**Kick-off: pneumatic feed separator**

Machine builders who buy from our catalogue need to let small parts off a crowded feed track one at a time. We will offer a pneumatic feed separator: two air-driven plungers that carry the customer's blades across the track and work in turn. It is a mid-priced product, and we plan 2,000 a year.

**Function**
- Stroke 20 mm. Supply 3 to 8 bar.
- Theoretical thrust at 6 bar: 90 N out, 75 N back.
- Blades up to 150 g each. Mean speed 360 mm/s at 6 bar, taken over one stroke out and one back.
- The queue must never be free. Both plungers may not be withdrawn together, whatever the air does.
- One 5/2 valve and two hoses run the whole unit.
- At rest and fully out, a plunger takes 100 N from the side or from above or below, and a moment of 5 N m at the front face.

**Fitting in**
- Room: 70 mm wide, 22 mm high, 135 mm long with plungers out. Mass 290 g.
- It sits on a flat plate with two fixings 30 mm apart: M4 screws from above or M5 from below, with 7 H7 recesses, 1.6 mm deep, for centring sleeves.
- Blades bolt on with two M4 screws 10 mm apart, from above or from the side.
- M5 air connections, usable from the top or the rear.
- Position sensing by standard proximity switches for type 8 slots.

**Surroundings**
- 5 to 60 °C, IP40. No copper alloys, PTFE or silicone anywhere.
- At least 1.5 million cycles between greasings.

We have CNC turning and milling, grinding, moulding and an assembly room. Outside suppliers cover castings, extrusions, sheet metal, forgings, heat treatment, coatings, rubber and standard pneumatic parts.

---

The thrust fixes the cylinder. At 6 bar a 12 mm bore gives 113 mm² × 0.6 = 68 N, which is too little. A 14 mm bore gives 154 × 0.6 = 92 N. With a 6 mm rod the return side is 126 mm², or 75 N. An 8 mm rod would leave 62 N.

The side load is harder. One load of 140 N at the outer blade hole, 36 mm from the front face, covers both the 100 N and the 5 N m (140 × 36 = 5,040 N mm). I use it throughout.

**Never an open queue**

One cylinder with a rocker between the plungers would be the cheapest drive. At mid-stroke, though, both plungers would stand 10 mm short, and a small part could slip past. So each plunger gets its own cylinder. Stacked, two 14 mm bores already make 28 mm against a 22 mm limit, so they lie side by side, 30 mm apart.

Sequence valves could order the strokes, but they protect nothing once a hose comes off. I choose a mechanical lock: a loose slider across the 20 mm web between the plungers. Each plunger has a notch 2 mm deep in its inner flank, which faces the slider only when that plunger is fully out. The slider is 21.9 mm long, so one end must always be in a notch. A withdrawn plunger shows it a plain flank and holds it in the other's notch. When both are out, the one being pulled cams the slider over and locks its neighbour. No spring is needed.

The ramps are at 45°. With friction on ramp and pocket wall, they cam up to a coefficient of √2 − 1 = 0.41. At 55° that falls to tan 17.5° = 0.32, too close to a dry contact. A grease store in the web feeds both notches through a channel under the slider.

**Guiding a long plunger in a short way**

A round plunger would need a second feature against turning. A square one guides itself and gives the blades flat seats. It is 9.93 × 9.97 mm in a 10 mm way milled into the body and open at the top, with a cover as its roof. Fully out, 15.5 mm of it stays guided. The 140 N then becomes 140 × 51.5 / 15.5 = 465 N at the front edge and 325 N at the rear.

That 465 N decides the cover. I take its front as a 15 mm strip between screws 46 mm apart. At 4.5 mm thick, flush with the body, steel lifts about 0.014 mm and aluminium about 0.04 mm, more than the whole upright play of 0.03 mm. But a steel cover weighs 72 g and would bring the unit to 324 g, 12% over. So the cover is hard-anodised 6061 aluminium, 6.4 mm thick, and stands 1.9 mm above the body. It lifts 0.04 × (4.5/6.4)³ = 0.014 mm, like steel, and weighs 35 g.

The rod pulls the plunger by a round head in a T-slot, with 0.1 mm float along and 0.3 mm each way across, so side loads stay off the seals. The slot runs right through the plunger's height. The plunger therefore drops over the head from above, and one part serves both sides. Beside the slot only 1.5 mm of plunger remains. In the worst case 325 N acts at 5 mm on a section 10 mm high, about 430 MPa. Hardened 420 stainless yields above 1,300 MPa and carries that.

**Air through a crowded web**

Each port feeds the front chamber on its own side and the rear chamber on the other, so one valve drives both in opposite senses. The passages share the 16 mm between the bores with one of the mounting holes. The two cross drillings run 5.5 mm above and below the cylinder axes, and the long galleries slant to pass the rear mounting hole. The thinnest wall beside the galleries is about 0.9 mm by estimate, so they are drilled on angle fixtures.

A small hole guards every chamber and slows the stroke by its exhaust. Through 0.6 mm, choked air leaves at about 0.82 × 0.283 mm² × 198 m/s = 46 cm³/s, which in steady flow lets the piston go out at 365 mm/s but back at only 300 mm/s. So the front hole, drilled into the body, is 0.6 mm, and the rear one, in a pressed-in restrictor, is 0.62 mm. That raises the steady return to 300 × (0.62/0.6)² = 320 mm/s.

**Stopping without cushions**

Rubber buffers would settle differently at 3 and 8 bar, and the lock only releases within about 0.3 mm of full stroke. So the stops are hard. Going out, an aluminium disc on the rod lands on the acetal rod bush. Coming in, the piston lands on the rear cap, held by a DIN 472 ring.

About 0.2 kg moves. At an estimated 0.53 m/s and 30 kN/mm, v√(km) gives 1.3 kN coming in. On some 18 mm² of groove shoulder that is 72 MPa. Going out, at 23 kN/mm, it is 1.1 kN, about 53 MPa on the part of the bush backed directly by metal. Neither is shown to last: the blow comes every cycle, and acetal's yield falls to some 50 MPa at 60 °C. Fatigue must be worked out before release; the bush may need a stronger plastic.

**Making and assembling it**

At 2,000 a year an extrusion die pays, and both switch slots come with the section. A die casting would cost far more in tooling, and its pores would leak and spoil the anodising. The 6063-T6 body is sawn, milled, bored from the rear, honed and hard anodised. Rods, pistons, discs, bushes and caps are turned. The slider is case-hardened 16MnCr5. Seals, magnets, retaining rings and screws are bought.

The bore steps from 14 to 15 to 16 mm towards the rear, so seals pass the edges behind their places untouched. Restrictors and plugs go in first. Then rod seal, bush, piston set, cap and ring enter each bore from the rear. Plungers and slider drop in from above, and the cover shuts them in. For greasing, four screws open everything that slides in the ways. There are no cables; the switches bring their own.

**Against the memo**

- Stroke and thrust: met, at 20 mm, 92 N and 75 N.
- 3 bar: should start. With the disc on its stop, 50 mm² of piston stays open, giving 15 N against about 5 N of seal drag. To be tested.
- Speed with 150 g: not shown, and to be tested. The steady speeds above average about 340 mm/s, under the 360 asked. Counting how the air fills and is squeezed, I estimate 112 ms for out and back with 0.6 mm holes throughout, or 357 mm/s, just short. The restrictors' 0.62 mm saves 20/300 − 20/320 s = 4 ms, and 40 mm in 108 ms is about 370 mm/s. The price is landings up to 7% harder. As 3% on an estimate proves nothing, filling and exhaust must be calculated in full, and the holes enlarged if short.
- Queue never free: met by the lock's geometry. At worst, with both pulled in at once and the slider halfway, both plungers stand about 1.2 mm short of full stroke.
- Static load: met by calculation. The 3 mm wall between way and grease store sees about 110 MPa (325 N at 5 mm, 10 mm wide), half its typical yield.
- Room: met, at 60 × 20.9 × 121 mm.
- Mass: no margin, so not shown. Body 137 g, cover and screws 41 g, plungers 75 g and the remaining 35 g make about 288 g. Some 2 g of grease takes up what is left, so the greased unit is to be weighed, and body or plungers must lose a few grams.
- Mounting, blade holes, M5 ports top and rear, valve and hoses: met, with fixings 30 mm and blade holes 10 mm apart, 7 H7 recesses 1.6 mm deep and two ports feeding all four chambers.
- Switches: the slots fit, with 3.5 mm of wall to the bore. Switching is to be tested.
- 5 to 60 °C: the acetal guide ring grows 0.06 mm and keeps 0.08 mm. Seals to be tested.
- IP40: met by geometry; the largest opening is the 0.6 mm vent under each plunger, below the 1 mm limit.
- Banned materials: met. The disc's 7075 contains a little copper but is no copper alloy.
- Greasing: planned every 2 million cycles, to be tested.
- Cost: not costed; to be priced before release.

Four weak spots stay open. The short guide multiplies side load by 5.65, so at 6 bar and friction 0.15 a plunger draws back against only about 80 N; buyers must say whether their queues push harder. The cover screw threads leave 0.5 mm to the switch slots; moved 0.25 mm inward, they would keep 0.75 mm on both sides. The root of the rod's head works at up to 0.96 of its estimated fatigue limit and needs a larger radius or a thicker neck. The first stroke after the air has been dumped may land with 2.7 kN; groove and bush must be checked for that, and buyers asked for a soft-start valve. The last two go on the endurance rig first.

design.py (build123d, millimetres) builds the pieces and their assembly, and ends with product, the parts list, where each made piece names the folder of its shop programs. Its other words: bodies: what moves as one, the first standing still; joins: how the copies of a body hold; joints: a tree, each at 0 in the pose drawn; after: joints that move first; flexible: thin and springy; stops: copies that meet at the end of a range; followers: pushed along until they touch; order: each copy with the way it comes from, and how far; show: about six seconds of the product at work; stands: false if it is held, hung or bolted down; mounted: what a wall, door or bench holds; pushed: stays until it is moved on; yearly: how many are made in a year; spec: the ratings, loads, sizes and flows of such a product; drives: what moves each axis; tools: tool points with their payload.

FILE: design.py
"""Twin-plunger pneumatic feed separator: 14 mm bore, 20 mm stroke, 3 to 8 bar."""

from math import radians, tan

from build123d import *


# Body: an extrusion along y, front face at y = 0, mounting face at z = 0
body_w, body_l, body_h = 60, 80, 19
axis_x, axis_z = 15, body_h / 2
stroke = 20
edge_break = 0.3
hole_break = 0.2
coat_room = 0.03  # cylinders and sleeve recesses are cut over size; the anodic layer takes 0.025 back
SIDES = (-1, 1)  # plunger A on the left, B on the right

# T-slots for type 8 proximity switches
slot_h, slot_mouth, slot_depth, slot_lip, slot_r = 6.6, 5.5, 4.5, 1.3, 0.2

# Cover, held by four DIN 7991 M4 screws
cover_w, cover_l, cover_t = 59.8, 36.4, 6.4
cover_chamfer = 0.5
step_y, step_z = 36.5, 14.5
cover_top = step_z + cover_t  # stands above the body: aluminium needs the thickness to hold the plungers down
screw_x, screw_ys = 23, (10, 25)
screw_spots = [(s * screw_x, y) for s in SIDES for y in screw_ys]
screw_d, screw_pitch, screw_clear = 4, 0.7, 4.5
screw_head_d, screw_rim, screw_key, screw_socket = 8, 0.3, 2.5, 1.8
screw_sink_d = 8.7
screw_top = cover_top - (screw_sink_d - screw_head_d) / 2 + screw_rim
screw_l = 14
screw_core, screw_thread, screw_drilled = 3.3, 9, 10.5

# Plungers and their ways; the blades bolt on with M4 screws
way = 10
plunger_w, plunger_h = way - 0.07, way - 0.03  # the anodic layer takes 0.025 of the side play
plunger_chamfer = 0.3
reach_in = 21
reach_out = reach_in + stroke
blade_hole_d, blade_hole_ys = 4.3, (5, 15)
plunger_l = 56.5
runout_w, runout_l, runout_r = 12, 6, 2.6  # cutter run-out and grease store behind each way
runout_y = step_y - runout_l / 2
vent_w, vent_depth = 3, 0.6  # groove that vents the room behind the plunger
tee_lip, tee_neck_w, tee_head_w, tee_head_l, tee_r = 2.5, 3.6, 6.9, 2.5, 1.1  # T-slot for the rod's head
tee_lip_r = 0.8  # root of each lip: the lips stop plunger and blade going out

# Lock: a cross slider, longer than the web between the ways by one notch depth, less play
lock_y, lock_pocket = 6.5, 6
notch_depth, notch_floor, notch_r = 2, 2.2, 1.6  # 45 degree ramps; the lock lets go within 0.3 of full stroke
slider_l, slider_w, slider_nose = 21.9, lock_pocket - 0.1, 2
cam_travel = notch_depth + notch_floor / 2
lock_z = step_z - lock_pocket + slider_w / 2
web_pocket_w, web_pocket_l, web_pocket_y, web_pocket_depth, web_pocket_r = 14, 11, 18, 12, 3  # lightens the web and stores the lock's grease
grease_w, grease_depth = 3, 1.5  # channel from that store, under the slider, to both notches

# Mounting face: M4 from above or M5 from below, 7 H7 recesses for the user's centring sleeves
mount_ys = (29.5, 59.5)
mount_cbore_d = 7.4
mount_thread, sleeve_d, sleeve_depth = 9.7, 7, 1.6
recess_d = sleeve_d + coat_room
recess_rough_d, recess_rough_depth = 6.8, 2.2  # chip room under the reamer

# M5 x 0.8 air ports: a pair on top, and a blanked pair in the rear face
m5_d, m5_pitch, m5_core = 5, 0.8, 4.2
port_x, port_y = 6, 43.5
port_thread, port_drilled = 5, 6.2
rear_port_spots = {-1: (-4, 14.5), 1: (3.5, 5.5)}  # x, z: 10 mm fittings clear each other and the machine's plate
rear_port_thread, rear_port_drilled, blank_l = 6.3, 8.5, 5  # the blanking screws fit either pair

# Air ways: each port feeds the rod chamber on its own side and the rear chamber on the other
cross_y, cross_rise = 73.5, 5.5
cross_d, cross_depth = 2.9, 32.5  # the left one lies low
plug_d, plug_bore, plug_chamfer = 3, 1.8, 0.25
plug_l, plug_floor, plug_lead, plug_grip = 5, 1.6, 0.5, 0.03  # pressed in flush
plug_seat_d, plug_seat_depth = plug_d + plug_grip, 13  # reamed through to the cap's seat
gallery_ds, gallery_depth = {-1: 3.2, 1: 3.3}, 35.7
gallery_slants = {-1: (2.7, 9), 1: (7, 4)}  # outward and downward, between the rear mounting hole and the cylinder
well_d, well_depth, well_slant = 2, 10.5, 7.5  # from a top port down to its gallery, leaning to the rear

# Restrictors: one in each cross drilling, between the port and the cap's seat, pressed in through the plug's seat.
# A throttle hole is the only way into each rod chamber. There are no buffers: both strokes are slowed by their exhaust air.
restrictor_d, restrictor_l = 0.62, 4
restrictor_seat_d, restrictor_seat_depth = plug_d - plug_grip, 26  # reamed
throttle_d, throttle_depth, throttle_slant, throttle_offset = 0.6, 2.6, 25, 1.5  # outward from the floor of a top port

# Cylinders, bored from the rear and honed to 14 H8, Ra 0.4
bore_d, rod_d = 14, 6
floor_y, rod_hole_d = 42.5, 6.6
gland_d, gland_l, gland_lead = 9, 2.7, 0.3  # takes a 6 x 9 lip seal
bush_seat_d, barb_groove_d, barb_groove_w = 13, 13.7, 1.1
seat_d, clip_bore_d = 15, 16  # the bore steps up, so each seal passes the edges behind its place untouched
lead_angle, lead_ahead = 30, 0.4  # a cone at each step leads the seal in
clip_groove_d, clip_groove_w, clip_margin = 16.8, 1.1, 1.7  # DIN 472 groove for a 16 bore
clip_t, clip_back, clip_taper, clip_lug_d, clip_eye_d, clip_gap = 1, 2, 0.4, 3.4, 1.7, 22

# Pneumatic seals of NBR, drawn free
lip_grip = 0.2  # each lip stands this far into the face that it seals on
rod_seal_l, rod_seal_lip, rod_seal_heel = 2, 0.45, 0.9
piston_seal_bore, piston_seal_w, piston_seal_notch, piston_seal_hug = 10, 1.5, 0.35, 0.1

# Rod bush: a slit ring that closes up to snap into its groove, and can't close once the rod is through it.
# With the rod drawn, a drift through the rod hole pushes it out again.
bush_d, bush_bore, bush_l, bush_slit = bush_seat_d - 0.03, rod_d + 0.1, 2.3, 3.2
barb_d, barb_nose_d, barb_ramp, barb_land, barb_l = 13.6, 12.8, 0.55, 0.2, 1.05
spigot_d, spigot_l = 8.6, 0.5  # keeps the seal's lips ahead of the gland's lead-in

# Piston: stop disc, magnet, guide ring and seal side by side
disc_d, disc_t, disc_hole, disc_break = 11.5, 1.7, 4.3, 0.15  # leaves enough piston face open to start at 3 bar
magnet_d, magnet_bore, magnet_t = 13, 8, 2
hub_l = magnet_t + 0.15  # the rod clamps the hub, not the magnet
guide_d, guide_bore, guide_l = bore_d - 0.14, 12, 1.85  # still free at 60 C
piston_d, piston_land, seal_groove_w = 13.7, 0.9, 1.85
slip = 0.06  # taken off the piston's ring seats
pilot_d, pilot_depth = 4.2, 2.2  # bored seat that centres the piston on the rod
hex_af, hex_d, hex_face_d, hex_l = 7, 7.9, 7.3, 2.4  # a 7 mm socket tightens the piston to 1.8 N m
piston_l = hub_l + guide_l + seal_groove_w + 2 * piston_land

# Piston rod, hardened and tempered, ground to 6 f8
rod_fit = 0.02  # taken off the rod and off its pilot
head_d, head_face_d, head_l, head_break = 5.9, 4, tee_head_l - 0.1, 0.3  # passes the rod seal both ways and clears the lips' roots
neck_d, neck_l = 5, 3.2
neck_af, neck_r = 3, 0.3  # two flats: they take the T-slot, and a slotted plate while the piston is tightened
stud_d, stud_pitch, stud_l, stud_pilot = 4, 0.7, 11.5, 3.5
relief_d, relief_w, relief_r = 3, 1.5, 0.5
rod_y = plunger_l - reach_out - tee_lip - tee_head_l
rod_l = floor_y - rod_y

# Rear cap: a ring groove and a cross hole pass the air to the piston
cap_y = floor_y + disc_t + piston_l + stroke
clip_y = body_l - clip_margin - clip_t
cap_d, cap_l = seat_d - 0.06, clip_y - cap_y
cap_float = 0.1  # the air holds the cap on its circlip, this far off the cone
cap_air_d, cap_air_z, cap_air_w = 12.4, 0.9, 1.5
cap_groove_d, cap_groove_z, cap_groove_w, cap_cord, cap_seal_bore = 13.4, 3.2, 1.3, 1, 13
cap_recess_d, cap_recess_depth = 10, 3
cap_hole_d, cap_hole_z = 1.4, cap_air_z + cap_air_w / 2

lead_slope = tan(radians(lead_angle))
honed_d = bore_d + coat_room
lead_y = cap_y - lead_ahead
seat_y = lead_y + (seat_d - honed_d) / 2 / lead_slope
clip_groove_y = body_l - clip_margin - clip_groove_w
seat_end_y = clip_groove_y - (clip_bore_d - seat_d) / 2 / lead_slope
bush_y = floor_y - bush_l
gland_y = bush_y - gland_l
UP = (Align.CENTER, Align.CENTER, Align.MIN)
BACK = (Align.CENTER, Align.MIN)


def point(d):
    """Length of a 118 degree drill point."""
    return d / 2 / tan(radians(59))


def top_port(side):
    """Mouth and direction of a top port."""
    return (side * port_x, port_y, body_h), (0, 0, -1)


def well(side):
    """Start and direction of the drilling through the tip of a top port's floor to its gallery."""
    rearward = tan(radians(well_slant))
    return (side * port_x, port_y - rearward * point(m5_core), body_h - port_drilled), tuple(Vector(0, rearward, -1).normalized())


def throttle(side):
    """Start and direction of the hole from a top port's floor into the rod chamber of its side."""
    outward = side * tan(radians(throttle_slant))
    return (side * (port_x + throttle_offset), port_y, body_h - port_drilled), tuple(Vector(outward, 0, -1).normalized())


def rear_port(side):
    """Mouth and direction of a rear port: the left one high, the right one low."""
    x, z = rear_port_spots[side]
    return (x, body_l, z), (0, -1, 0)


def gallery(side):
    """Mouth and direction of the drilling from a rear port to the top port of its side."""
    outward, downward = (tan(radians(angle)) for angle in gallery_slants[side])
    drift = Vector(side * outward, 0, -downward)
    mouth, inward = map(Vector, rear_port(side))
    return tuple(mouth - drift * rear_port_thread / 2), tuple((inward + drift).normalized())


def cross_drilling(side):
    """Mouth and direction of the drilling through a cap's seat to the rear port of the other side."""
    return (side * body_w / 2, cross_y, axis_z + side * cross_rise), (-side, 0, 0)


def turned(profile):
    """A solid of revolution about z, from (radius, z) corners."""
    with BuildPart(mode=Mode.PRIVATE) as solid:
        with BuildSketch(Plane.XZ):
            Polygon(*profile, align=None)
        revolve(axis=Axis.Z)
    return solid.part


def drilled(d, depth, thread_d=None, thread_l=None, flat=False):
    """The room of a drilled hole along +z, flat or with the drill's point beyond its depth; tapped and countersunk if a thread is given."""
    mouth = [(d / 2, 0)]
    if thread_d:
        r = thread_d / 2
        mouth = [(r + hole_break, 0), (r, hole_break), (r, thread_l), (d / 2, thread_l)]
    return turned([(0, 0), *mouth, (d / 2, depth), (0, depth if flat else depth + point(d))])


def into(mouth, direction):
    return Plane(origin=mouth, z_dir=direction).location


def body_section(stock=0):
    """The extruded section, with stock on the mounting face."""
    with BuildSketch(mode=Mode.PRIVATE) as section:
        with Locations((0, -stock)):
            Rectangle(body_w, body_h + stock, align=BACK)
        fillet(section.vertices().group_by(Axis.Y)[-1], edge_break)
        chamfer(section.vertices().group_by(Axis.Y)[0], edge_break)
        for side in SIDES:
            with Locations((side * (body_w - slot_depth - slot_lip) / 2, axis_z)):
                Rectangle(slot_depth - slot_lip, slot_h, mode=Mode.SUBTRACT)
            with Locations((side * body_w / 2, axis_z)):
                Rectangle(slot_depth, slot_mouth, mode=Mode.SUBTRACT)
        fillet([v for v in section.vertices() if abs(v.Y - axis_z) < slot_h], slot_r)
    return section.sketch


def way_outline(overrun=0):
    """One way and its run-out from above, with a chamfered mouth at the front face."""
    flank = [(way / 2 + hole_break + overrun, -overrun), (way / 2, hole_break), (way / 2, runout_y)]
    with BuildSketch(mode=Mode.PRIVATE) as outline:
        Polygon(*flank, *[(-x, y) for x, y in reversed(flank)], align=None)
        with Locations((0, runout_y)):
            RectangleRounded(runout_w, runout_l, runout_r)
    return outline.sketch


def cylinder_room():
    """Rod hole, seal gland, bush seat, bore, cap seat and circlip groove."""
    barb_y, margin_y = bush_y + barb_groove_w, body_l - clip_margin
    return turned([
        (0, step_y - 1), (rod_hole_d / 2, step_y - 1), (rod_hole_d / 2, gland_y),
        (gland_d / 2, gland_y), (gland_d / 2, bush_y - gland_lead / lead_slope), (gland_d / 2 + gland_lead, bush_y),
        (barb_groove_d / 2, bush_y), (barb_groove_d / 2, barb_y), (bush_seat_d / 2, barb_y),
        (bush_seat_d / 2, floor_y - edge_break), (bush_seat_d / 2 + edge_break, floor_y),
        (honed_d / 2, floor_y), (honed_d / 2, lead_y), (seat_d / 2, seat_y), (seat_d / 2, seat_end_y),
        (clip_bore_d / 2, clip_groove_y), (clip_groove_d / 2, clip_groove_y), (clip_groove_d / 2, margin_y), (clip_bore_d / 2, margin_y),
        (clip_bore_d / 2, body_l - hole_break / lead_slope), (clip_bore_d / 2 + hole_break, body_l), (0, body_l)])


def make_body():
    step, top = Plane.XY.offset(step_z), Plane.XY.offset(body_h)
    with BuildPart() as body:
        extrude(Plane.XZ * body_section(), amount=body_l, dir=(0, 1, 0))
        # Step for the cover
        with BuildSketch(step):
            Rectangle(body_w, step_y, align=BACK)
        extrude(amount=cover_t, mode=Mode.SUBTRACT)
        # Ways, their run-outs and vents
        with BuildSketch(step):
            with GridLocations(2 * axis_x, 0, 2, 1):
                add(way_outline())
        extrude(amount=-way, mode=Mode.SUBTRACT)
        with BuildSketch(step.offset(-way)):
            with GridLocations(2 * axis_x, 0, 2, 1):
                SlotCenterPoint((0, 0), (0, runout_y), vent_w)
        extrude(amount=-vent_depth, mode=Mode.SUBTRACT)
        # Lock pocket, grease store and grease channel in the web
        with BuildSketch(step):
            with Locations((0, lock_y)):
                Rectangle(2 * axis_x, lock_pocket)
        extrude(amount=-lock_pocket, mode=Mode.SUBTRACT)
        with BuildSketch(step):
            with Locations((0, web_pocket_y)):
                RectangleRounded(web_pocket_w, web_pocket_l, web_pocket_r)
        extrude(amount=-web_pocket_depth, mode=Mode.SUBTRACT)
        with BuildSketch(step):
            with Locations((0, lock_y)):
                Rectangle(2 * axis_x, grease_w)
                Rectangle(grease_w, web_pocket_y - lock_y, align=BACK)
        extrude(amount=-lock_pocket - grease_depth, mode=Mode.SUBTRACT)
        # Cylinders
        with Locations(*[into((s * axis_x, 0, axis_z), (0, 1, 0)) for s in SIDES]):
            add(cylinder_room(), mode=Mode.SUBTRACT)
        # Ports and air ways
        with Locations(*[into(*top_port(s)) for s in SIDES]):
            add(drilled(m5_core, port_drilled, m5_d, port_thread), mode=Mode.SUBTRACT)
        with Locations(*[into(*well(s)) for s in SIDES]):
            add(drilled(well_d, well_depth), mode=Mode.SUBTRACT)
        with Locations(*[into(*throttle(s)) for s in SIDES]):
            add(drilled(throttle_d, throttle_depth), mode=Mode.SUBTRACT)
        with Locations(*[into(*rear_port(s)) for s in SIDES]):
            add(drilled(m5_core, rear_port_drilled, m5_d, rear_port_thread, flat=True), mode=Mode.SUBTRACT)
        for side in SIDES:
            with Locations(into(*gallery(side))):
                add(drilled(gallery_ds[side], gallery_depth), mode=Mode.SUBTRACT)
        with Locations(*[into(*cross_drilling(s)) for s in SIDES]):
            add(drilled(cross_d, cross_depth), mode=Mode.SUBTRACT)
            Cylinder(restrictor_seat_d / 2, restrictor_seat_depth, align=UP, mode=Mode.SUBTRACT)
            Cylinder(plug_seat_d / 2, plug_seat_depth, align=UP, mode=Mode.SUBTRACT)
        # Threads for the cover screws
        with Locations(*[into((x, y, step_z), (0, 0, -1)) for x, y in screw_spots]):
            add(drilled(screw_core, screw_drilled, screw_d, screw_thread), mode=Mode.SUBTRACT)
        # Mounting holes
        with Locations(*[(0, y, 0) for y in mount_ys]):
            Cylinder(m5_core / 2, body_h, align=UP, mode=Mode.SUBTRACT)
            Cylinder(m5_d / 2, mount_thread, align=UP, mode=Mode.SUBTRACT)
            Cylinder(recess_rough_d / 2, recess_rough_depth, align=UP, mode=Mode.SUBTRACT)
            Cylinder(recess_d / 2, sleeve_depth, align=UP, mode=Mode.SUBTRACT)
            Cone(recess_d / 2 + edge_break, recess_d / 2, edge_break, align=UP, mode=Mode.SUBTRACT)
        with Locations(top), Locations((0, mount_ys[1])):
            CounterSinkHole(mount_cbore_d / 2, mount_cbore_d / 2 + hole_break, body_h - step_z, 90)
    return body.part


def make_cover():
    with BuildPart() as cover:
        with BuildSketch():
            Rectangle(cover_w, cover_l, align=BACK)
        extrude(amount=cover_t)
        chamfer(cover.edges().filter_by(Axis.Y), cover_chamfer)
        with BuildSketch() as outline:
            Rectangle(cover_w, cover_l, align=BACK)
            chamfer(outline.vertices(), edge_break)
        extrude(amount=cover_t, mode=Mode.INTERSECT)
        with BuildSketch(Plane.YZ):
            Polygon((0, cover_t), (0, cover_t - edge_break), (edge_break, cover_t), align=None)
            Polygon((cover_l, cover_t), (cover_l - edge_break, cover_t), (cover_l, cover_t - edge_break), align=None)
        extrude(amount=cover_w / 2, both=True, mode=Mode.SUBTRACT)
        with Locations(*[(x, y, cover_t) for x, y in screw_spots]):
            CounterSinkHole(screw_clear / 2, screw_sink_d / 2, counter_sink_angle=90)
        with Locations((0, mount_ys[0], cover_t)):
            CounterSinkHole(mount_cbore_d / 2, mount_cbore_d / 2 + edge_break, counter_sink_angle=90)
    return cover.part


def plunger_outline(stock=0):
    """The plunger from above, tip at y = 0 and lock notch toward +x, with grinding stock on the flanks."""
    flank, depth = plunger_w / 2 + stock, notch_depth + stock
    with BuildSketch(mode=Mode.PRIVATE) as outline:
        Rectangle(2 * flank, plunger_l, align=BACK)
        chamfer(outline.vertices(), plunger_chamfer + stock)
        with Locations((flank, reach_out + lock_y)):
            Polygon((0, notch_floor / 2 + depth), (-depth, notch_floor / 2), (-depth, -notch_floor / 2),
                    (0, -notch_floor / 2 - depth), align=None, mode=Mode.SUBTRACT)
        fillet([v for v in outline.vertices() if abs(v.X - flank + depth) < 0.01], notch_r)
    return outline.sketch


def tee_pocket():
    """The room for the rod's head from above, with the plunger's tip at y = 0."""
    with BuildSketch(mode=Mode.PRIVATE) as pocket:
        with Locations((0, plunger_l - tee_lip - tee_head_l)):
            Rectangle(tee_head_w, tee_head_l, align=BACK)
        fillet(pocket.vertices().group_by(Axis.Y)[0], tee_r)
        fillet(pocket.vertices().group_by(Axis.Y)[-1], tee_lip_r)
    return pocket.sketch


def make_plunger():
    with BuildPart() as plunger:
        Box(plunger_w, plunger_l, plunger_h, align=(Align.CENTER, Align.MIN, Align.CENTER))
        chamfer(plunger.edges().filter_by(Axis.Y), plunger_chamfer)
        extrude(plunger_outline(), amount=way, both=True, mode=Mode.INTERSECT)
        with BuildSketch(Plane.YZ) as side:
            Rectangle(plunger_l, plunger_h, align=(Align.MIN, Align.CENTER))
            chamfer(side.vertices(), plunger_chamfer)
        extrude(amount=way, both=True, mode=Mode.INTERSECT)
        # The T-slot runs right through, so one piece serves both sides
        with BuildSketch():
            add(tee_pocket())
            with Locations((0, plunger_l - tee_lip - tee_head_l)):
                Rectangle(tee_neck_w, tee_head_l + tee_lip, align=BACK)
        extrude(amount=way, both=True, mode=Mode.SUBTRACT)
        # Crossing blade holes, countersunk on all four faces
        for turn, size in ((0, plunger_h), (180, plunger_h), (90, plunger_w), (270, plunger_w)):
            with Locations(*[Rot(0, turn, 0) * Pos(0, y, size / 2) * Rot(0, 0, 90) for y in blade_hole_ys]):
                CounterSinkHole(blade_hole_d / 2, blade_hole_d / 2 + hole_break, size if turn < 180 else 1, 90)
    return plunger.part


def slider_outline(stock=0):
    """The slider from above: a 45 degree nose at each end."""
    with BuildSketch(mode=Mode.PRIVATE) as outline:
        Rectangle(slider_l, slider_w)
        chamfer(outline.vertices(), (slider_w - slider_nose) / 2)
        fillet(outline.vertices(), notch_r)
        if stock:
            offset(amount=stock)
    return outline.sketch


def make_lock_slider():
    with BuildPart() as slider:
        extrude(slider_outline(), amount=slider_w / 2, both=True)
    return slider.part


def make_piston_rod():
    r, head, neck, pilot = (rod_d - rod_fit) / 2, head_d / 2, neck_d / 2, (pilot_d - rod_fit) / 2
    neck_end, relief, end = head_l + neck_l, rod_l + stud_pilot, rod_l + stud_l
    with BuildPart() as rod:
        with BuildSketch(Plane.XZ):
            Polygon((0, 0), (head_face_d / 2, 0), (head, (head - head_face_d / 2) / lead_slope),
                    (head, head_l - head_break / lead_slope), (head - head_break, head_l), (neck, head_l),
                    (neck, neck_end), (r, neck_end + (r - neck) / lead_slope), (r, rod_l), (pilot, rod_l), (pilot, relief),
                    (stud_d / 2, relief + relief_w), (stud_d / 2, end - (stud_d - relief_d) / 2), (relief_d / 2, end), (0, end), align=None)
            with Locations((relief_d / 2, relief)):
                RectangleRounded(rod_d, relief_w, relief_r, align=Align.MIN, mode=Mode.SUBTRACT)
        revolve(axis=Axis.Z)
        with BuildSketch(Plane.XZ):
            with Locations((0, head_l + neck_l / 2)), GridLocations(neck_af + rod_d, 0, 2, 1):
                RectangleRounded(rod_d, neck_l, neck_r)
        extrude(amount=rod_d, both=True, mode=Mode.SUBTRACT)
    return rod.part


def make_piston():
    with BuildPart() as piston:
        Cylinder((magnet_bore - slip) / 2, hub_l, align=UP)
        chamfer(piston.edges().sort_by(Axis.Z)[0], edge_break)
        with BuildSketch(Plane.XZ) as section:
            with Locations((0, hub_l)):
                Rectangle((guide_bore - slip) / 2, guide_l, align=Align.MIN)
            chamfer(section.vertices().group_by(Axis.X)[-1].sort_by(Axis.Y)[0], edge_break)
            with Locations((0, hub_l + guide_l)):
                Rectangle(piston_d / 2, seal_groove_w + 2 * piston_land, align=Align.MIN)
            with Locations((piston_seal_bore / 2, hub_l + guide_l + piston_land)):
                Rectangle(piston_d, seal_groove_w, align=Align.MIN, mode=Mode.SUBTRACT)
        revolve(axis=Axis.Z)
        with Locations((0, 0, piston_l)):
            Cylinder(hex_d / 2, hex_l, align=UP)
        chamfer(piston.edges().sort_by(Axis.Z)[-1], (hex_d - hex_face_d) / 2)
        with BuildSketch(Plane.XY.offset(piston_l)):
            Circle(hex_d)
            RegularPolygon(hex_af / 2, 6, major_radius=False, mode=Mode.SUBTRACT)
        extrude(amount=hex_l, mode=Mode.SUBTRACT)
        with Locations(Rot(180, 0, 0)):
            CounterSinkHole(pilot_d / 2, pilot_d / 2 + edge_break, pilot_depth, 90)
            Hole(stud_d / 2)
    return piston.part


def plain_ring(outer, inner, length):
    with BuildPart() as ring:
        with BuildSketch():
            Circle(outer / 2)
            Circle(inner / 2, mode=Mode.SUBTRACT)
        extrude(amount=length)
    return ring.part


def make_stop_disc():
    with BuildPart() as disc:
        Cylinder(disc_d / 2, disc_t, align=UP)
        chamfer(disc.edges().filter_by(GeomType.CIRCLE), hole_break)
        Hole(disc_hole / 2)
        chamfer(disc.edges().filter_by(GeomType.CIRCLE).group_by(SortBy.RADIUS)[0], disc_break)
    return disc.part


def make_guide_ring():
    return plain_ring(guide_d, guide_bore, guide_l - slip)


def make_magnet():
    return plain_ring(magnet_d, magnet_bore, magnet_t)


def bush_profile():
    """(radius, z) of the bush's outside, from the spigot to the stop face; z = 0 bears on the body."""
    return [(spigot_d / 2, -spigot_l), (spigot_d / 2, 0), (barb_nose_d / 2, 0), (barb_d / 2, barb_ramp),
            (barb_d / 2, barb_ramp + barb_land), (bush_d / 2, barb_l), (bush_d / 2, bush_l)]


def make_rod_bush():
    with BuildPart() as bush:
        with BuildSketch(Plane.XZ):
            Polygon((0, -spigot_l), *bush_profile(), (0, bush_l), align=None)
        revolve(axis=Axis.Z)
        with Locations((0, 0, bush_l)):
            CounterSinkHole(bush_bore / 2, bush_bore / 2 + edge_break, counter_sink_angle=90)
        with BuildSketch():
            Rectangle(bush_slit, barb_d, align=BACK)
        extrude(amount=bush_l, both=True, mode=Mode.SUBTRACT)
    return bush.part


def cap_profile():
    """(radius, z) of the cap's outside, from the face that stops the piston."""
    nose = honed_d / 2 + (lead_ahead - cap_float) * lead_slope
    return [(nose, 0), (cap_d / 2, (cap_d / 2 - nose) / lead_slope), (cap_d / 2, cap_l - hole_break), (cap_d / 2 - hole_break, cap_l)]


def make_rear_cap():
    with BuildPart() as cap:
        with BuildSketch(Plane.XZ):
            Polygon((0, 0), *cap_profile(), (0, cap_l), align=None)
            for d, z, width in ((cap_air_d, cap_air_z, cap_air_w), (cap_groove_d, cap_groove_z, cap_groove_w)):
                with Locations((d / 2, z)):
                    Rectangle(cap_d, width, align=Align.MIN, mode=Mode.SUBTRACT)
        revolve(axis=Axis.Z)
        Cylinder(cap_recess_d / 2, cap_recess_depth, align=UP, mode=Mode.SUBTRACT)
        with Locations(into((0, 0, cap_hole_z), (1, 0, 0))):
            Cylinder(cap_hole_d / 2, cap_d, mode=Mode.SUBTRACT)
    return cap.part


def make_circlip():
    r = clip_groove_d / 2
    with BuildPart() as clip:
        with BuildSketch():
            Circle(r)
            with Locations((clip_taper, 0)):
                Circle(r - clip_back + clip_taper, mode=Mode.SUBTRACT)
            spread = 2 * r * tan(radians(clip_gap))
            Polygon((0, 0), (2 * r, -spread), (2 * r, spread), align=None, mode=Mode.SUBTRACT)
            with PolarLocations((clip_bore_d - clip_lug_d) / 2, 2, -clip_gap, 4 * clip_gap):
                Circle(clip_lug_d / 2)
                Circle(clip_eye_d / 2, mode=Mode.SUBTRACT)
        extrude(amount=clip_t)
    return clip.part


def make_o_ring(bore, cord):
    # Drawn free; fitted, each ring is squeezed by about a fifth
    with BuildPart() as ring:
        Torus((bore + cord) / 2, cord / 2)
    return ring.part


def make_piston_seal():
    """A slim two-way seal; a notch in each flank makes it a soft spring."""
    inner, outer = piston_seal_bore / 2 - piston_seal_hug, bore_d / 2 + lip_grip
    with BuildPart() as seal:
        with BuildSketch(Plane.XZ):
            with Locations(((inner + outer) / 2, 0)):
                SlotOverall(outer - inner, piston_seal_w)
                with Locations(*[(s * piston_seal_notch / 2, s * piston_seal_w / 2) for s in SIDES]):
                    Circle(piston_seal_notch, mode=Mode.SUBTRACT)
        revolve(axis=Axis.Z)
    return seal.part


def make_rod_seal():
    """A U-cup: heel on z = 0, lips toward the air."""
    inner, outer = rod_d / 2 - lip_grip, gland_d / 2 + lip_grip
    with BuildPart() as seal:
        with BuildSketch(Plane.XZ):
            Polygon((rod_d / 2, 0), (gland_d / 2, 0), (gland_d / 2, rod_seal_heel), (outer, rod_seal_l), (outer - rod_seal_lip, rod_seal_l),
                    ((inner + outer) / 2, rod_seal_heel), (inner + rod_seal_lip, rod_seal_l), (inner, rod_seal_l), (rod_d / 2, rod_seal_heel), align=None)
        revolve(axis=Axis.Z)
    return seal.part


def cup_profile(seat, length):
    """(radius, z) of the outside of a cup that is pressed into a seat, from its open end inward."""
    r = (seat + plug_grip) / 2
    return [(r - plug_chamfer, 0), (r, -plug_lead), (r, plug_lead - length), (r - plug_chamfer, -length)]


def pressed_cup(seat, length, orifice=None):
    with BuildPart() as cup:
        with BuildSketch(Plane.XZ):
            Polygon((0, 0), *cup_profile(seat, length), (0, -length), align=None)
        revolve(axis=Axis.Z)
        # The press punch carries the cup by this hole
        add(drilled(plug_bore, length - plug_floor), rotation=(180, 0, 0), mode=Mode.SUBTRACT)
        if orifice:
            Hole(orifice / 2)
    return cup.part


def make_passage_plug():
    return pressed_cup(plug_seat_d, plug_l)


def make_restrictor():
    return pressed_cup(restrictor_seat_d, restrictor_l, restrictor_d)


screw_head_l = screw_rim + (screw_head_d - screw_d) / 2


def make_cover_screw():
    with BuildPart() as screw:
        with BuildSketch(Plane.XZ):
            Polygon((0, 0), (0, -screw_l), (screw_d / 2, -screw_l), (screw_d / 2, -screw_head_l),
                    (screw_head_d / 2, -screw_rim), (screw_head_d / 2, 0), align=None)
        revolve(axis=Axis.Z)
        chamfer(screw.edges().filter_by(GeomType.CIRCLE).sort_by(Axis.Z)[0], screw_pitch / 2)
        with BuildSketch():
            RegularPolygon(screw_key / 2, 6, major_radius=False)
        extrude(amount=-screw_socket, mode=Mode.SUBTRACT)
    return screw.part


def make_set_screw(d, length):
    with BuildPart() as screw:
        Cylinder(d / 2, length, align=(Align.CENTER, Align.CENTER, Align.MAX))
        chamfer(screw.edges().sort_by(Axis.Z)[0], 0.12 * d)
        with BuildSketch():
            RegularPolygon(d / 4, 6, major_radius=False)
        extrude(amount=-0.4 * d, mode=Mode.SUBTRACT)
    return screw.part


def on_axes(y, moving=False):
    """A place on each cylinder's axis, z to the rear. A stands out, and B a stroke further in."""
    return [Location((s * axis_x, y + (stroke if moving and s > 0 else 0), axis_z), (-90, 0, 0)) for s in SIDES]


def in_mouth(mouth, direction):
    """The place of a plug or set screw that ends flush in a hole."""
    return into(mouth, direction) * Rot(180, 0, 0)


piston_y = floor_y + disc_t
piston_seal_y = piston_y + piston_l - piston_land - seal_groove_w / 2

if __name__ == "__main__":
    plunger, rod, piston, disc = make_plunger(), make_piston_rod(), make_piston(), make_stop_disc()
    guide, magnet, bush, cap, clip = make_guide_ring(), make_magnet(), make_rod_bush(), make_rear_cap(), make_circlip()
    piston_seal, rod_seal = make_piston_seal(), make_rod_seal()
    cap_seal, screw = make_o_ring(cap_seal_bore, cap_cord), make_cover_screw()
    plug, restrictor, blank = make_passage_plug(), make_restrictor(), make_set_screw(m5_d, blank_l)
    assembly = Compound(children=[
        Location((0, 0, 0)) * make_body(),  # Body-1
        Location((0, 0, step_z)) * make_cover(),  # Cover-1
        Location((-axis_x, -reach_out, axis_z)) * plunger,  # Plunger-1
        Location((axis_x, -reach_in, axis_z), (0, 180, 0)) * plunger,  # Plunger-2
        Location((-notch_depth / 2, lock_y, lock_z)) * make_lock_slider(),  # Lock slider-1
        *[place * rod for place in on_axes(rod_y, moving=True)],  # Piston rod
        *[place * disc for place in on_axes(floor_y, moving=True)],  # Stop disc
        *[place * piston for place in on_axes(piston_y, moving=True)],  # Piston
        *[place * magnet for place in on_axes(piston_y + hub_l - magnet_t, moving=True)],  # Magnet
        *[place * guide for place in on_axes(piston_y + hub_l + slip / 2, moving=True)],  # Guide ring
        *[place * piston_seal for place in on_axes(piston_seal_y, moving=True)],  # Piston seal
        *[place * rod_seal for place in on_axes(gland_y)],  # Rod seal
        *[place * bush for place in on_axes(bush_y)],  # Rod bush
        *[place * cap for place in on_axes(cap_y)],  # Rear cap
        *[place * cap_seal for place in on_axes(cap_y + cap_groove_z + cap_groove_w / 2)],  # Cap seal
        *[place * Rot(0, 0, -90) * clip for place in on_axes(clip_y)],  # Circlip
        *[Location((x, y, screw_top)) * screw for x, y in screw_spots],  # Cover screw
        *[in_mouth(*cross_drilling(s)) * plug for s in SIDES],  # Passage plug
        *[in_mouth(*cross_drilling(s)) * Pos(0, 0, restrictor_l - restrictor_seat_depth) * restrictor for s in SIDES],  # Restrictor
        *[in_mouth(*rear_port(s)) * blank for s in SIDES],  # Blanking screw
    ])

MOVING = ("Plunger", "Piston rod", "Stop disc", "Piston", "Magnet", "Guide ring", "Piston seal")
FRONT, REAR, ABOVE = [0, -1, 0], [0, 1, 0], [0, 0, 1]
AXES = ((1, -1, "plunger A"), (2, 1, "plunger B"))  # copy number, side, joint
tips = {1: [-axis_x, blade_hole_ys[0] - reach_out, axis_z], 2: [axis_x, blade_hole_ys[0] - reach_in, axis_z]}


def cylinder_steps(n):
    """Rod seal, bush, piston set, cap and circlip go into one bore from the rear, the rod with its flats upright."""
    return [
        {"put": [f"Rod seal-{n}"], "from": REAR, "travel": 50},
        {"put": [f"Rod bush-{n}"], "from": REAR, "travel": 50},
        {"group": f"piston set {n}", "steps": [
            {"put": [f"Piston-{n}"]},
            {"put": [f"Piston seal-{n}"], "from": REAR, "travel": 10},
            *[{"put": [f"{name}-{n}"], "from": FRONT, "travel": 15} for name in ("Guide ring", "Magnet", "Stop disc", "Piston rod")]]},
        {"put": [f"@piston set {n}"], "from": REAR, "travel": 80},
        {"group": f"cap {n}", "steps": [{"put": [f"Rear cap-{n}"]}, {"put": [f"Cap seal-{n}"], "from": REAR, "travel": 10}]},
        {"put": [f"@cap {n}"], "from": REAR, "travel": 20},
        {"put": [f"Circlip-{n}"], "from": REAR, "travel": 15}]


def air_ways(side):
    """From one top port through the throttle to the rod chamber of its side, to its rear port, and through the restrictor to the rear chamber of the other."""
    port = [side * port_x, port_y, body_h - 1]
    rod_chamber = [side * (axis_x - (bore_d + disc_d) / 4), port_y, axis_z]
    rear_chamber = [-side * axis_x, cap_y + cap_hole_z, axis_z + (cap_recess_d + hex_af) / 4]
    x, z = rear_port_spots[side]
    ends = ((rod_chamber, throttle_d), ([x, cross_y, z], 1.2), (rear_chamber, restrictor_d))
    return [{"of": "air", "bar": 8, "in": port, "out": out, "bore": bore} for out, bore in ends]


product = {
    "name": "Pneumatic feed separator, 14 mm bore, 20 mm stroke",
    "yearly": 2000,
    "pieces": {
        "Body": {"folder": "body", "material": "aluminium 6063-T6", "finish": "anodised aluminium"},
        "Cover": {"folder": "cover", "material": "aluminium 6061-T6", "finish": "anodised aluminium"},
        "Plunger": {"folder": "plunger", "material": "stainless steel 420", "finish": "steel"},
        "Lock slider": {"folder": "lock_slider", "material": "case-hardening steel 16MnCr5", "finish": "steel"},
        "Piston rod": {"folder": "piston_rod", "material": "stainless steel 420", "finish": "stainless steel", "threads": [
            {"male": True, "d": stud_d, "pitch": stud_pitch, "from": [0, 0, rod_l + stud_l], "to": [0, 0, rod_l + stud_pilot + relief_w]}]},
        "Piston": {"folder": "piston", "material": "aluminium 6061-T6", "finish": "aluminium", "threads": [
            {"male": False, "d": stud_d, "pitch": stud_pitch, "from": [0, 0, pilot_depth], "to": [0, 0, piston_l + hex_l]}]},
        "Stop disc": {"folder": "stop_disc", "material": "aluminium 7075-T6", "finish": "aluminium"},
        "Guide ring": {"folder": "guide_ring", "material": "acetal (POM)", "finish": "white plastic"},
        "Rod bush": {"folder": "rod_bush", "material": "acetal (POM)", "finish": "white plastic"},
        "Rear cap": {"folder": "rear_cap", "material": "aluminium 6061-T6", "finish": "aluminium"},
        "Passage plug": {"folder": "passage_plug", "material": "stainless steel 303", "finish": "stainless steel"},
        "Restrictor": {"folder": "restrictor", "material": "stainless steel 303", "finish": "stainless steel"},
        "Magnet": {"bought": "bonded NdFeB ring magnet 13 x 8 x 2, axial", "material": "bonded NdFeB", "finish": "blackened steel", "grams": 1},
        "Piston seal": {"bought": f"double-acting pneumatic piston seal, Z profile, {bore_d} x {piston_seal_bore} x {piston_seal_w}", "material": "rubber NBR", "finish": "black rubber", "grams": 0.1},
        "Rod seal": {"bought": f"pneumatic rod lip seal, U-cup, {rod_d} x {gland_d} x {rod_seal_l}", "material": "rubber NBR", "finish": "black rubber", "grams": 0.1},
        "Cap seal": {"bought": f"ORING {cap_seal_bore}x{cap_cord}", "material": "rubber NBR"},
        "Circlip": {"bought": f"internal circlip DIN 472 {clip_bore_d} x {clip_t}", "material": "spring steel", "finish": "blackened steel", "grams": 0.5, "flexible": True},
        "Cover screw": {"bought": f"countersunk socket screw DIN 7991 M{screw_d}x{screw_l} A2", "material": "stainless steel 304", "finish": "stainless steel", "grams": 1.5, "threads": [
            {"male": True, "d": screw_d, "pitch": screw_pitch, "from": [0, 0, -screw_head_l], "to": [0, 0, -screw_l]}]},
        "Blanking screw": {"bought": f"ISO4026 M{m5_d}x{blank_l}", "material": "stainless steel 304", "finish": "stainless steel"},
    },
    "bodies": {"housing": ["Body-1"], **{name: [f"{piece}-{n}" for piece in MOVING] for n, _, name in AXES}, "lock": ["Lock slider-1"]},
    "joins": [join for n in (1, 2) for join in (
        [f"Restrictor-{n}", "Body-1", "press"], [f"Passage plug-{n}", "Body-1", "press"],
        [f"Rod bush-{n}", "Body-1", "snap"], [f"Magnet-{n}", f"Piston-{n}", "glue"])],
    # Either plunger moves only while the other is fully out; A is out as drawn
    "joints": [
        {"name": "plunger A", "type": "slide", "on": "housing", "moves": "plunger A", "at": [-axis_x, 0, axis_z], "axis": FRONT, "range": [-stroke, 0], "after": {"plunger B": stroke}},
        {"name": "plunger B", "type": "slide", "on": "housing", "moves": "plunger B", "at": [axis_x, 0, axis_z], "axis": FRONT, "range": [0, stroke]},
        {"name": "lock", "type": "slide", "on": "housing", "moves": "lock", "at": [0, lock_y, lock_z], "axis": [1, 0, 0], "range": [0, notch_depth], "after": {"plunger B": stroke}},
    ],
    "followers": [{"joint": "lock", "between": ["Lock slider-1", "Plunger-1", "Plunger-2"], "pushed": True}],
    "stops": [
        {"joint": "plunger A", "at": 0, "between": ["Stop disc-1", "Rod bush-1"]},
        {"joint": "plunger A", "at": -stroke, "between": ["Piston-1", "Rear cap-1"]},
        {"joint": "plunger B", "at": 0, "between": ["Piston-2", "Rear cap-2"]},
        {"joint": "plunger B", "at": stroke, "between": ["Stop disc-2", "Rod bush-2"]},
    ],
    # The unit has no electrics of its own. Going out: 90 N at 6 bar and 120 N at 8 bar.
    # Coming in it is 75 and 100 N, and one 5/2 valve of the host machine works both drives
    "drives": [{"joint": name, "by": ["Body-1", f"Piston-{n}"], "rated": 90, "peak": 120, "speed": 360} for n, _, name in AXES],
    "tools": [{"on": f"Plunger-{n}", "at": tips[n], "payload_kg": 0.15} for n in (1, 2)],
    # Bores, seals, ways and lock get NLGI 2 lithium grease free of silicone and PTFE; the stores are packed before the cover goes on,
    # and again every 2 million cycles
    "order": [
        {"put": ["Body-1"]},
        *[{"put": [f"{name}-{n}"], "from": [side, 0, 0], "travel": 30} for n, side, _ in AXES for name in ("Restrictor", "Passage plug")],
        *cylinder_steps(1),
        *cylinder_steps(2),
        {"put": ["Plunger-1", "Plunger-2"], "from": ABOVE, "travel": 25},
        {"put": ["Lock slider-1"], "from": ABOVE, "travel": 20},
        {"put": ["Cover-1"], "from": ABOVE, "travel": 20},
        {"put": [f"Cover screw-{n + 1}" for n in range(len(screw_spots))], "from": ABOVE, "travel": 20},
        {"put": ["Blanking screw-1", "Blanking screw-2"], "from": REAR, "travel": 12},
    ],
    "show": [
        {"move": {"plunger B": stroke}, "seconds": 1},
        {"move": {"plunger A": -cam_travel}, "seconds": 1},
        {"move": {"plunger A": -stroke}, "seconds": 1},
        {"move": {"plunger A": 0}, "seconds": 1},
        {"move": {"plunger B": stroke - cam_travel}, "seconds": 1},
        {"move": {"plunger B": 0}, "seconds": 1},
    ],
    "stands": False,
    "mounted": ["Body-1"],
    "spec": {
        "size": [body_w, body_l + reach_out, cover_top],
        "grams": 290,
        "ip": 40,
        "mates": [["Body-1", "M5"]],
        "flows": [*air_ways(-1), *air_ways(1)],
        # Static ratings, for a plunger at rest: 140 N at the outer blade hole covers the rated 100 N and gives the rated 5 N m at the front face
        "loads": [{"on": "Plunger-1", "newtons": 140, "way": [1, 0, 0], "at": tips[1]},
                  {"on": "Plunger-1", "newtons": 140, "way": [0, 0, 1], "at": tips[1]},
                  {"in": "Body-1", "bar": 8}],
    },
}
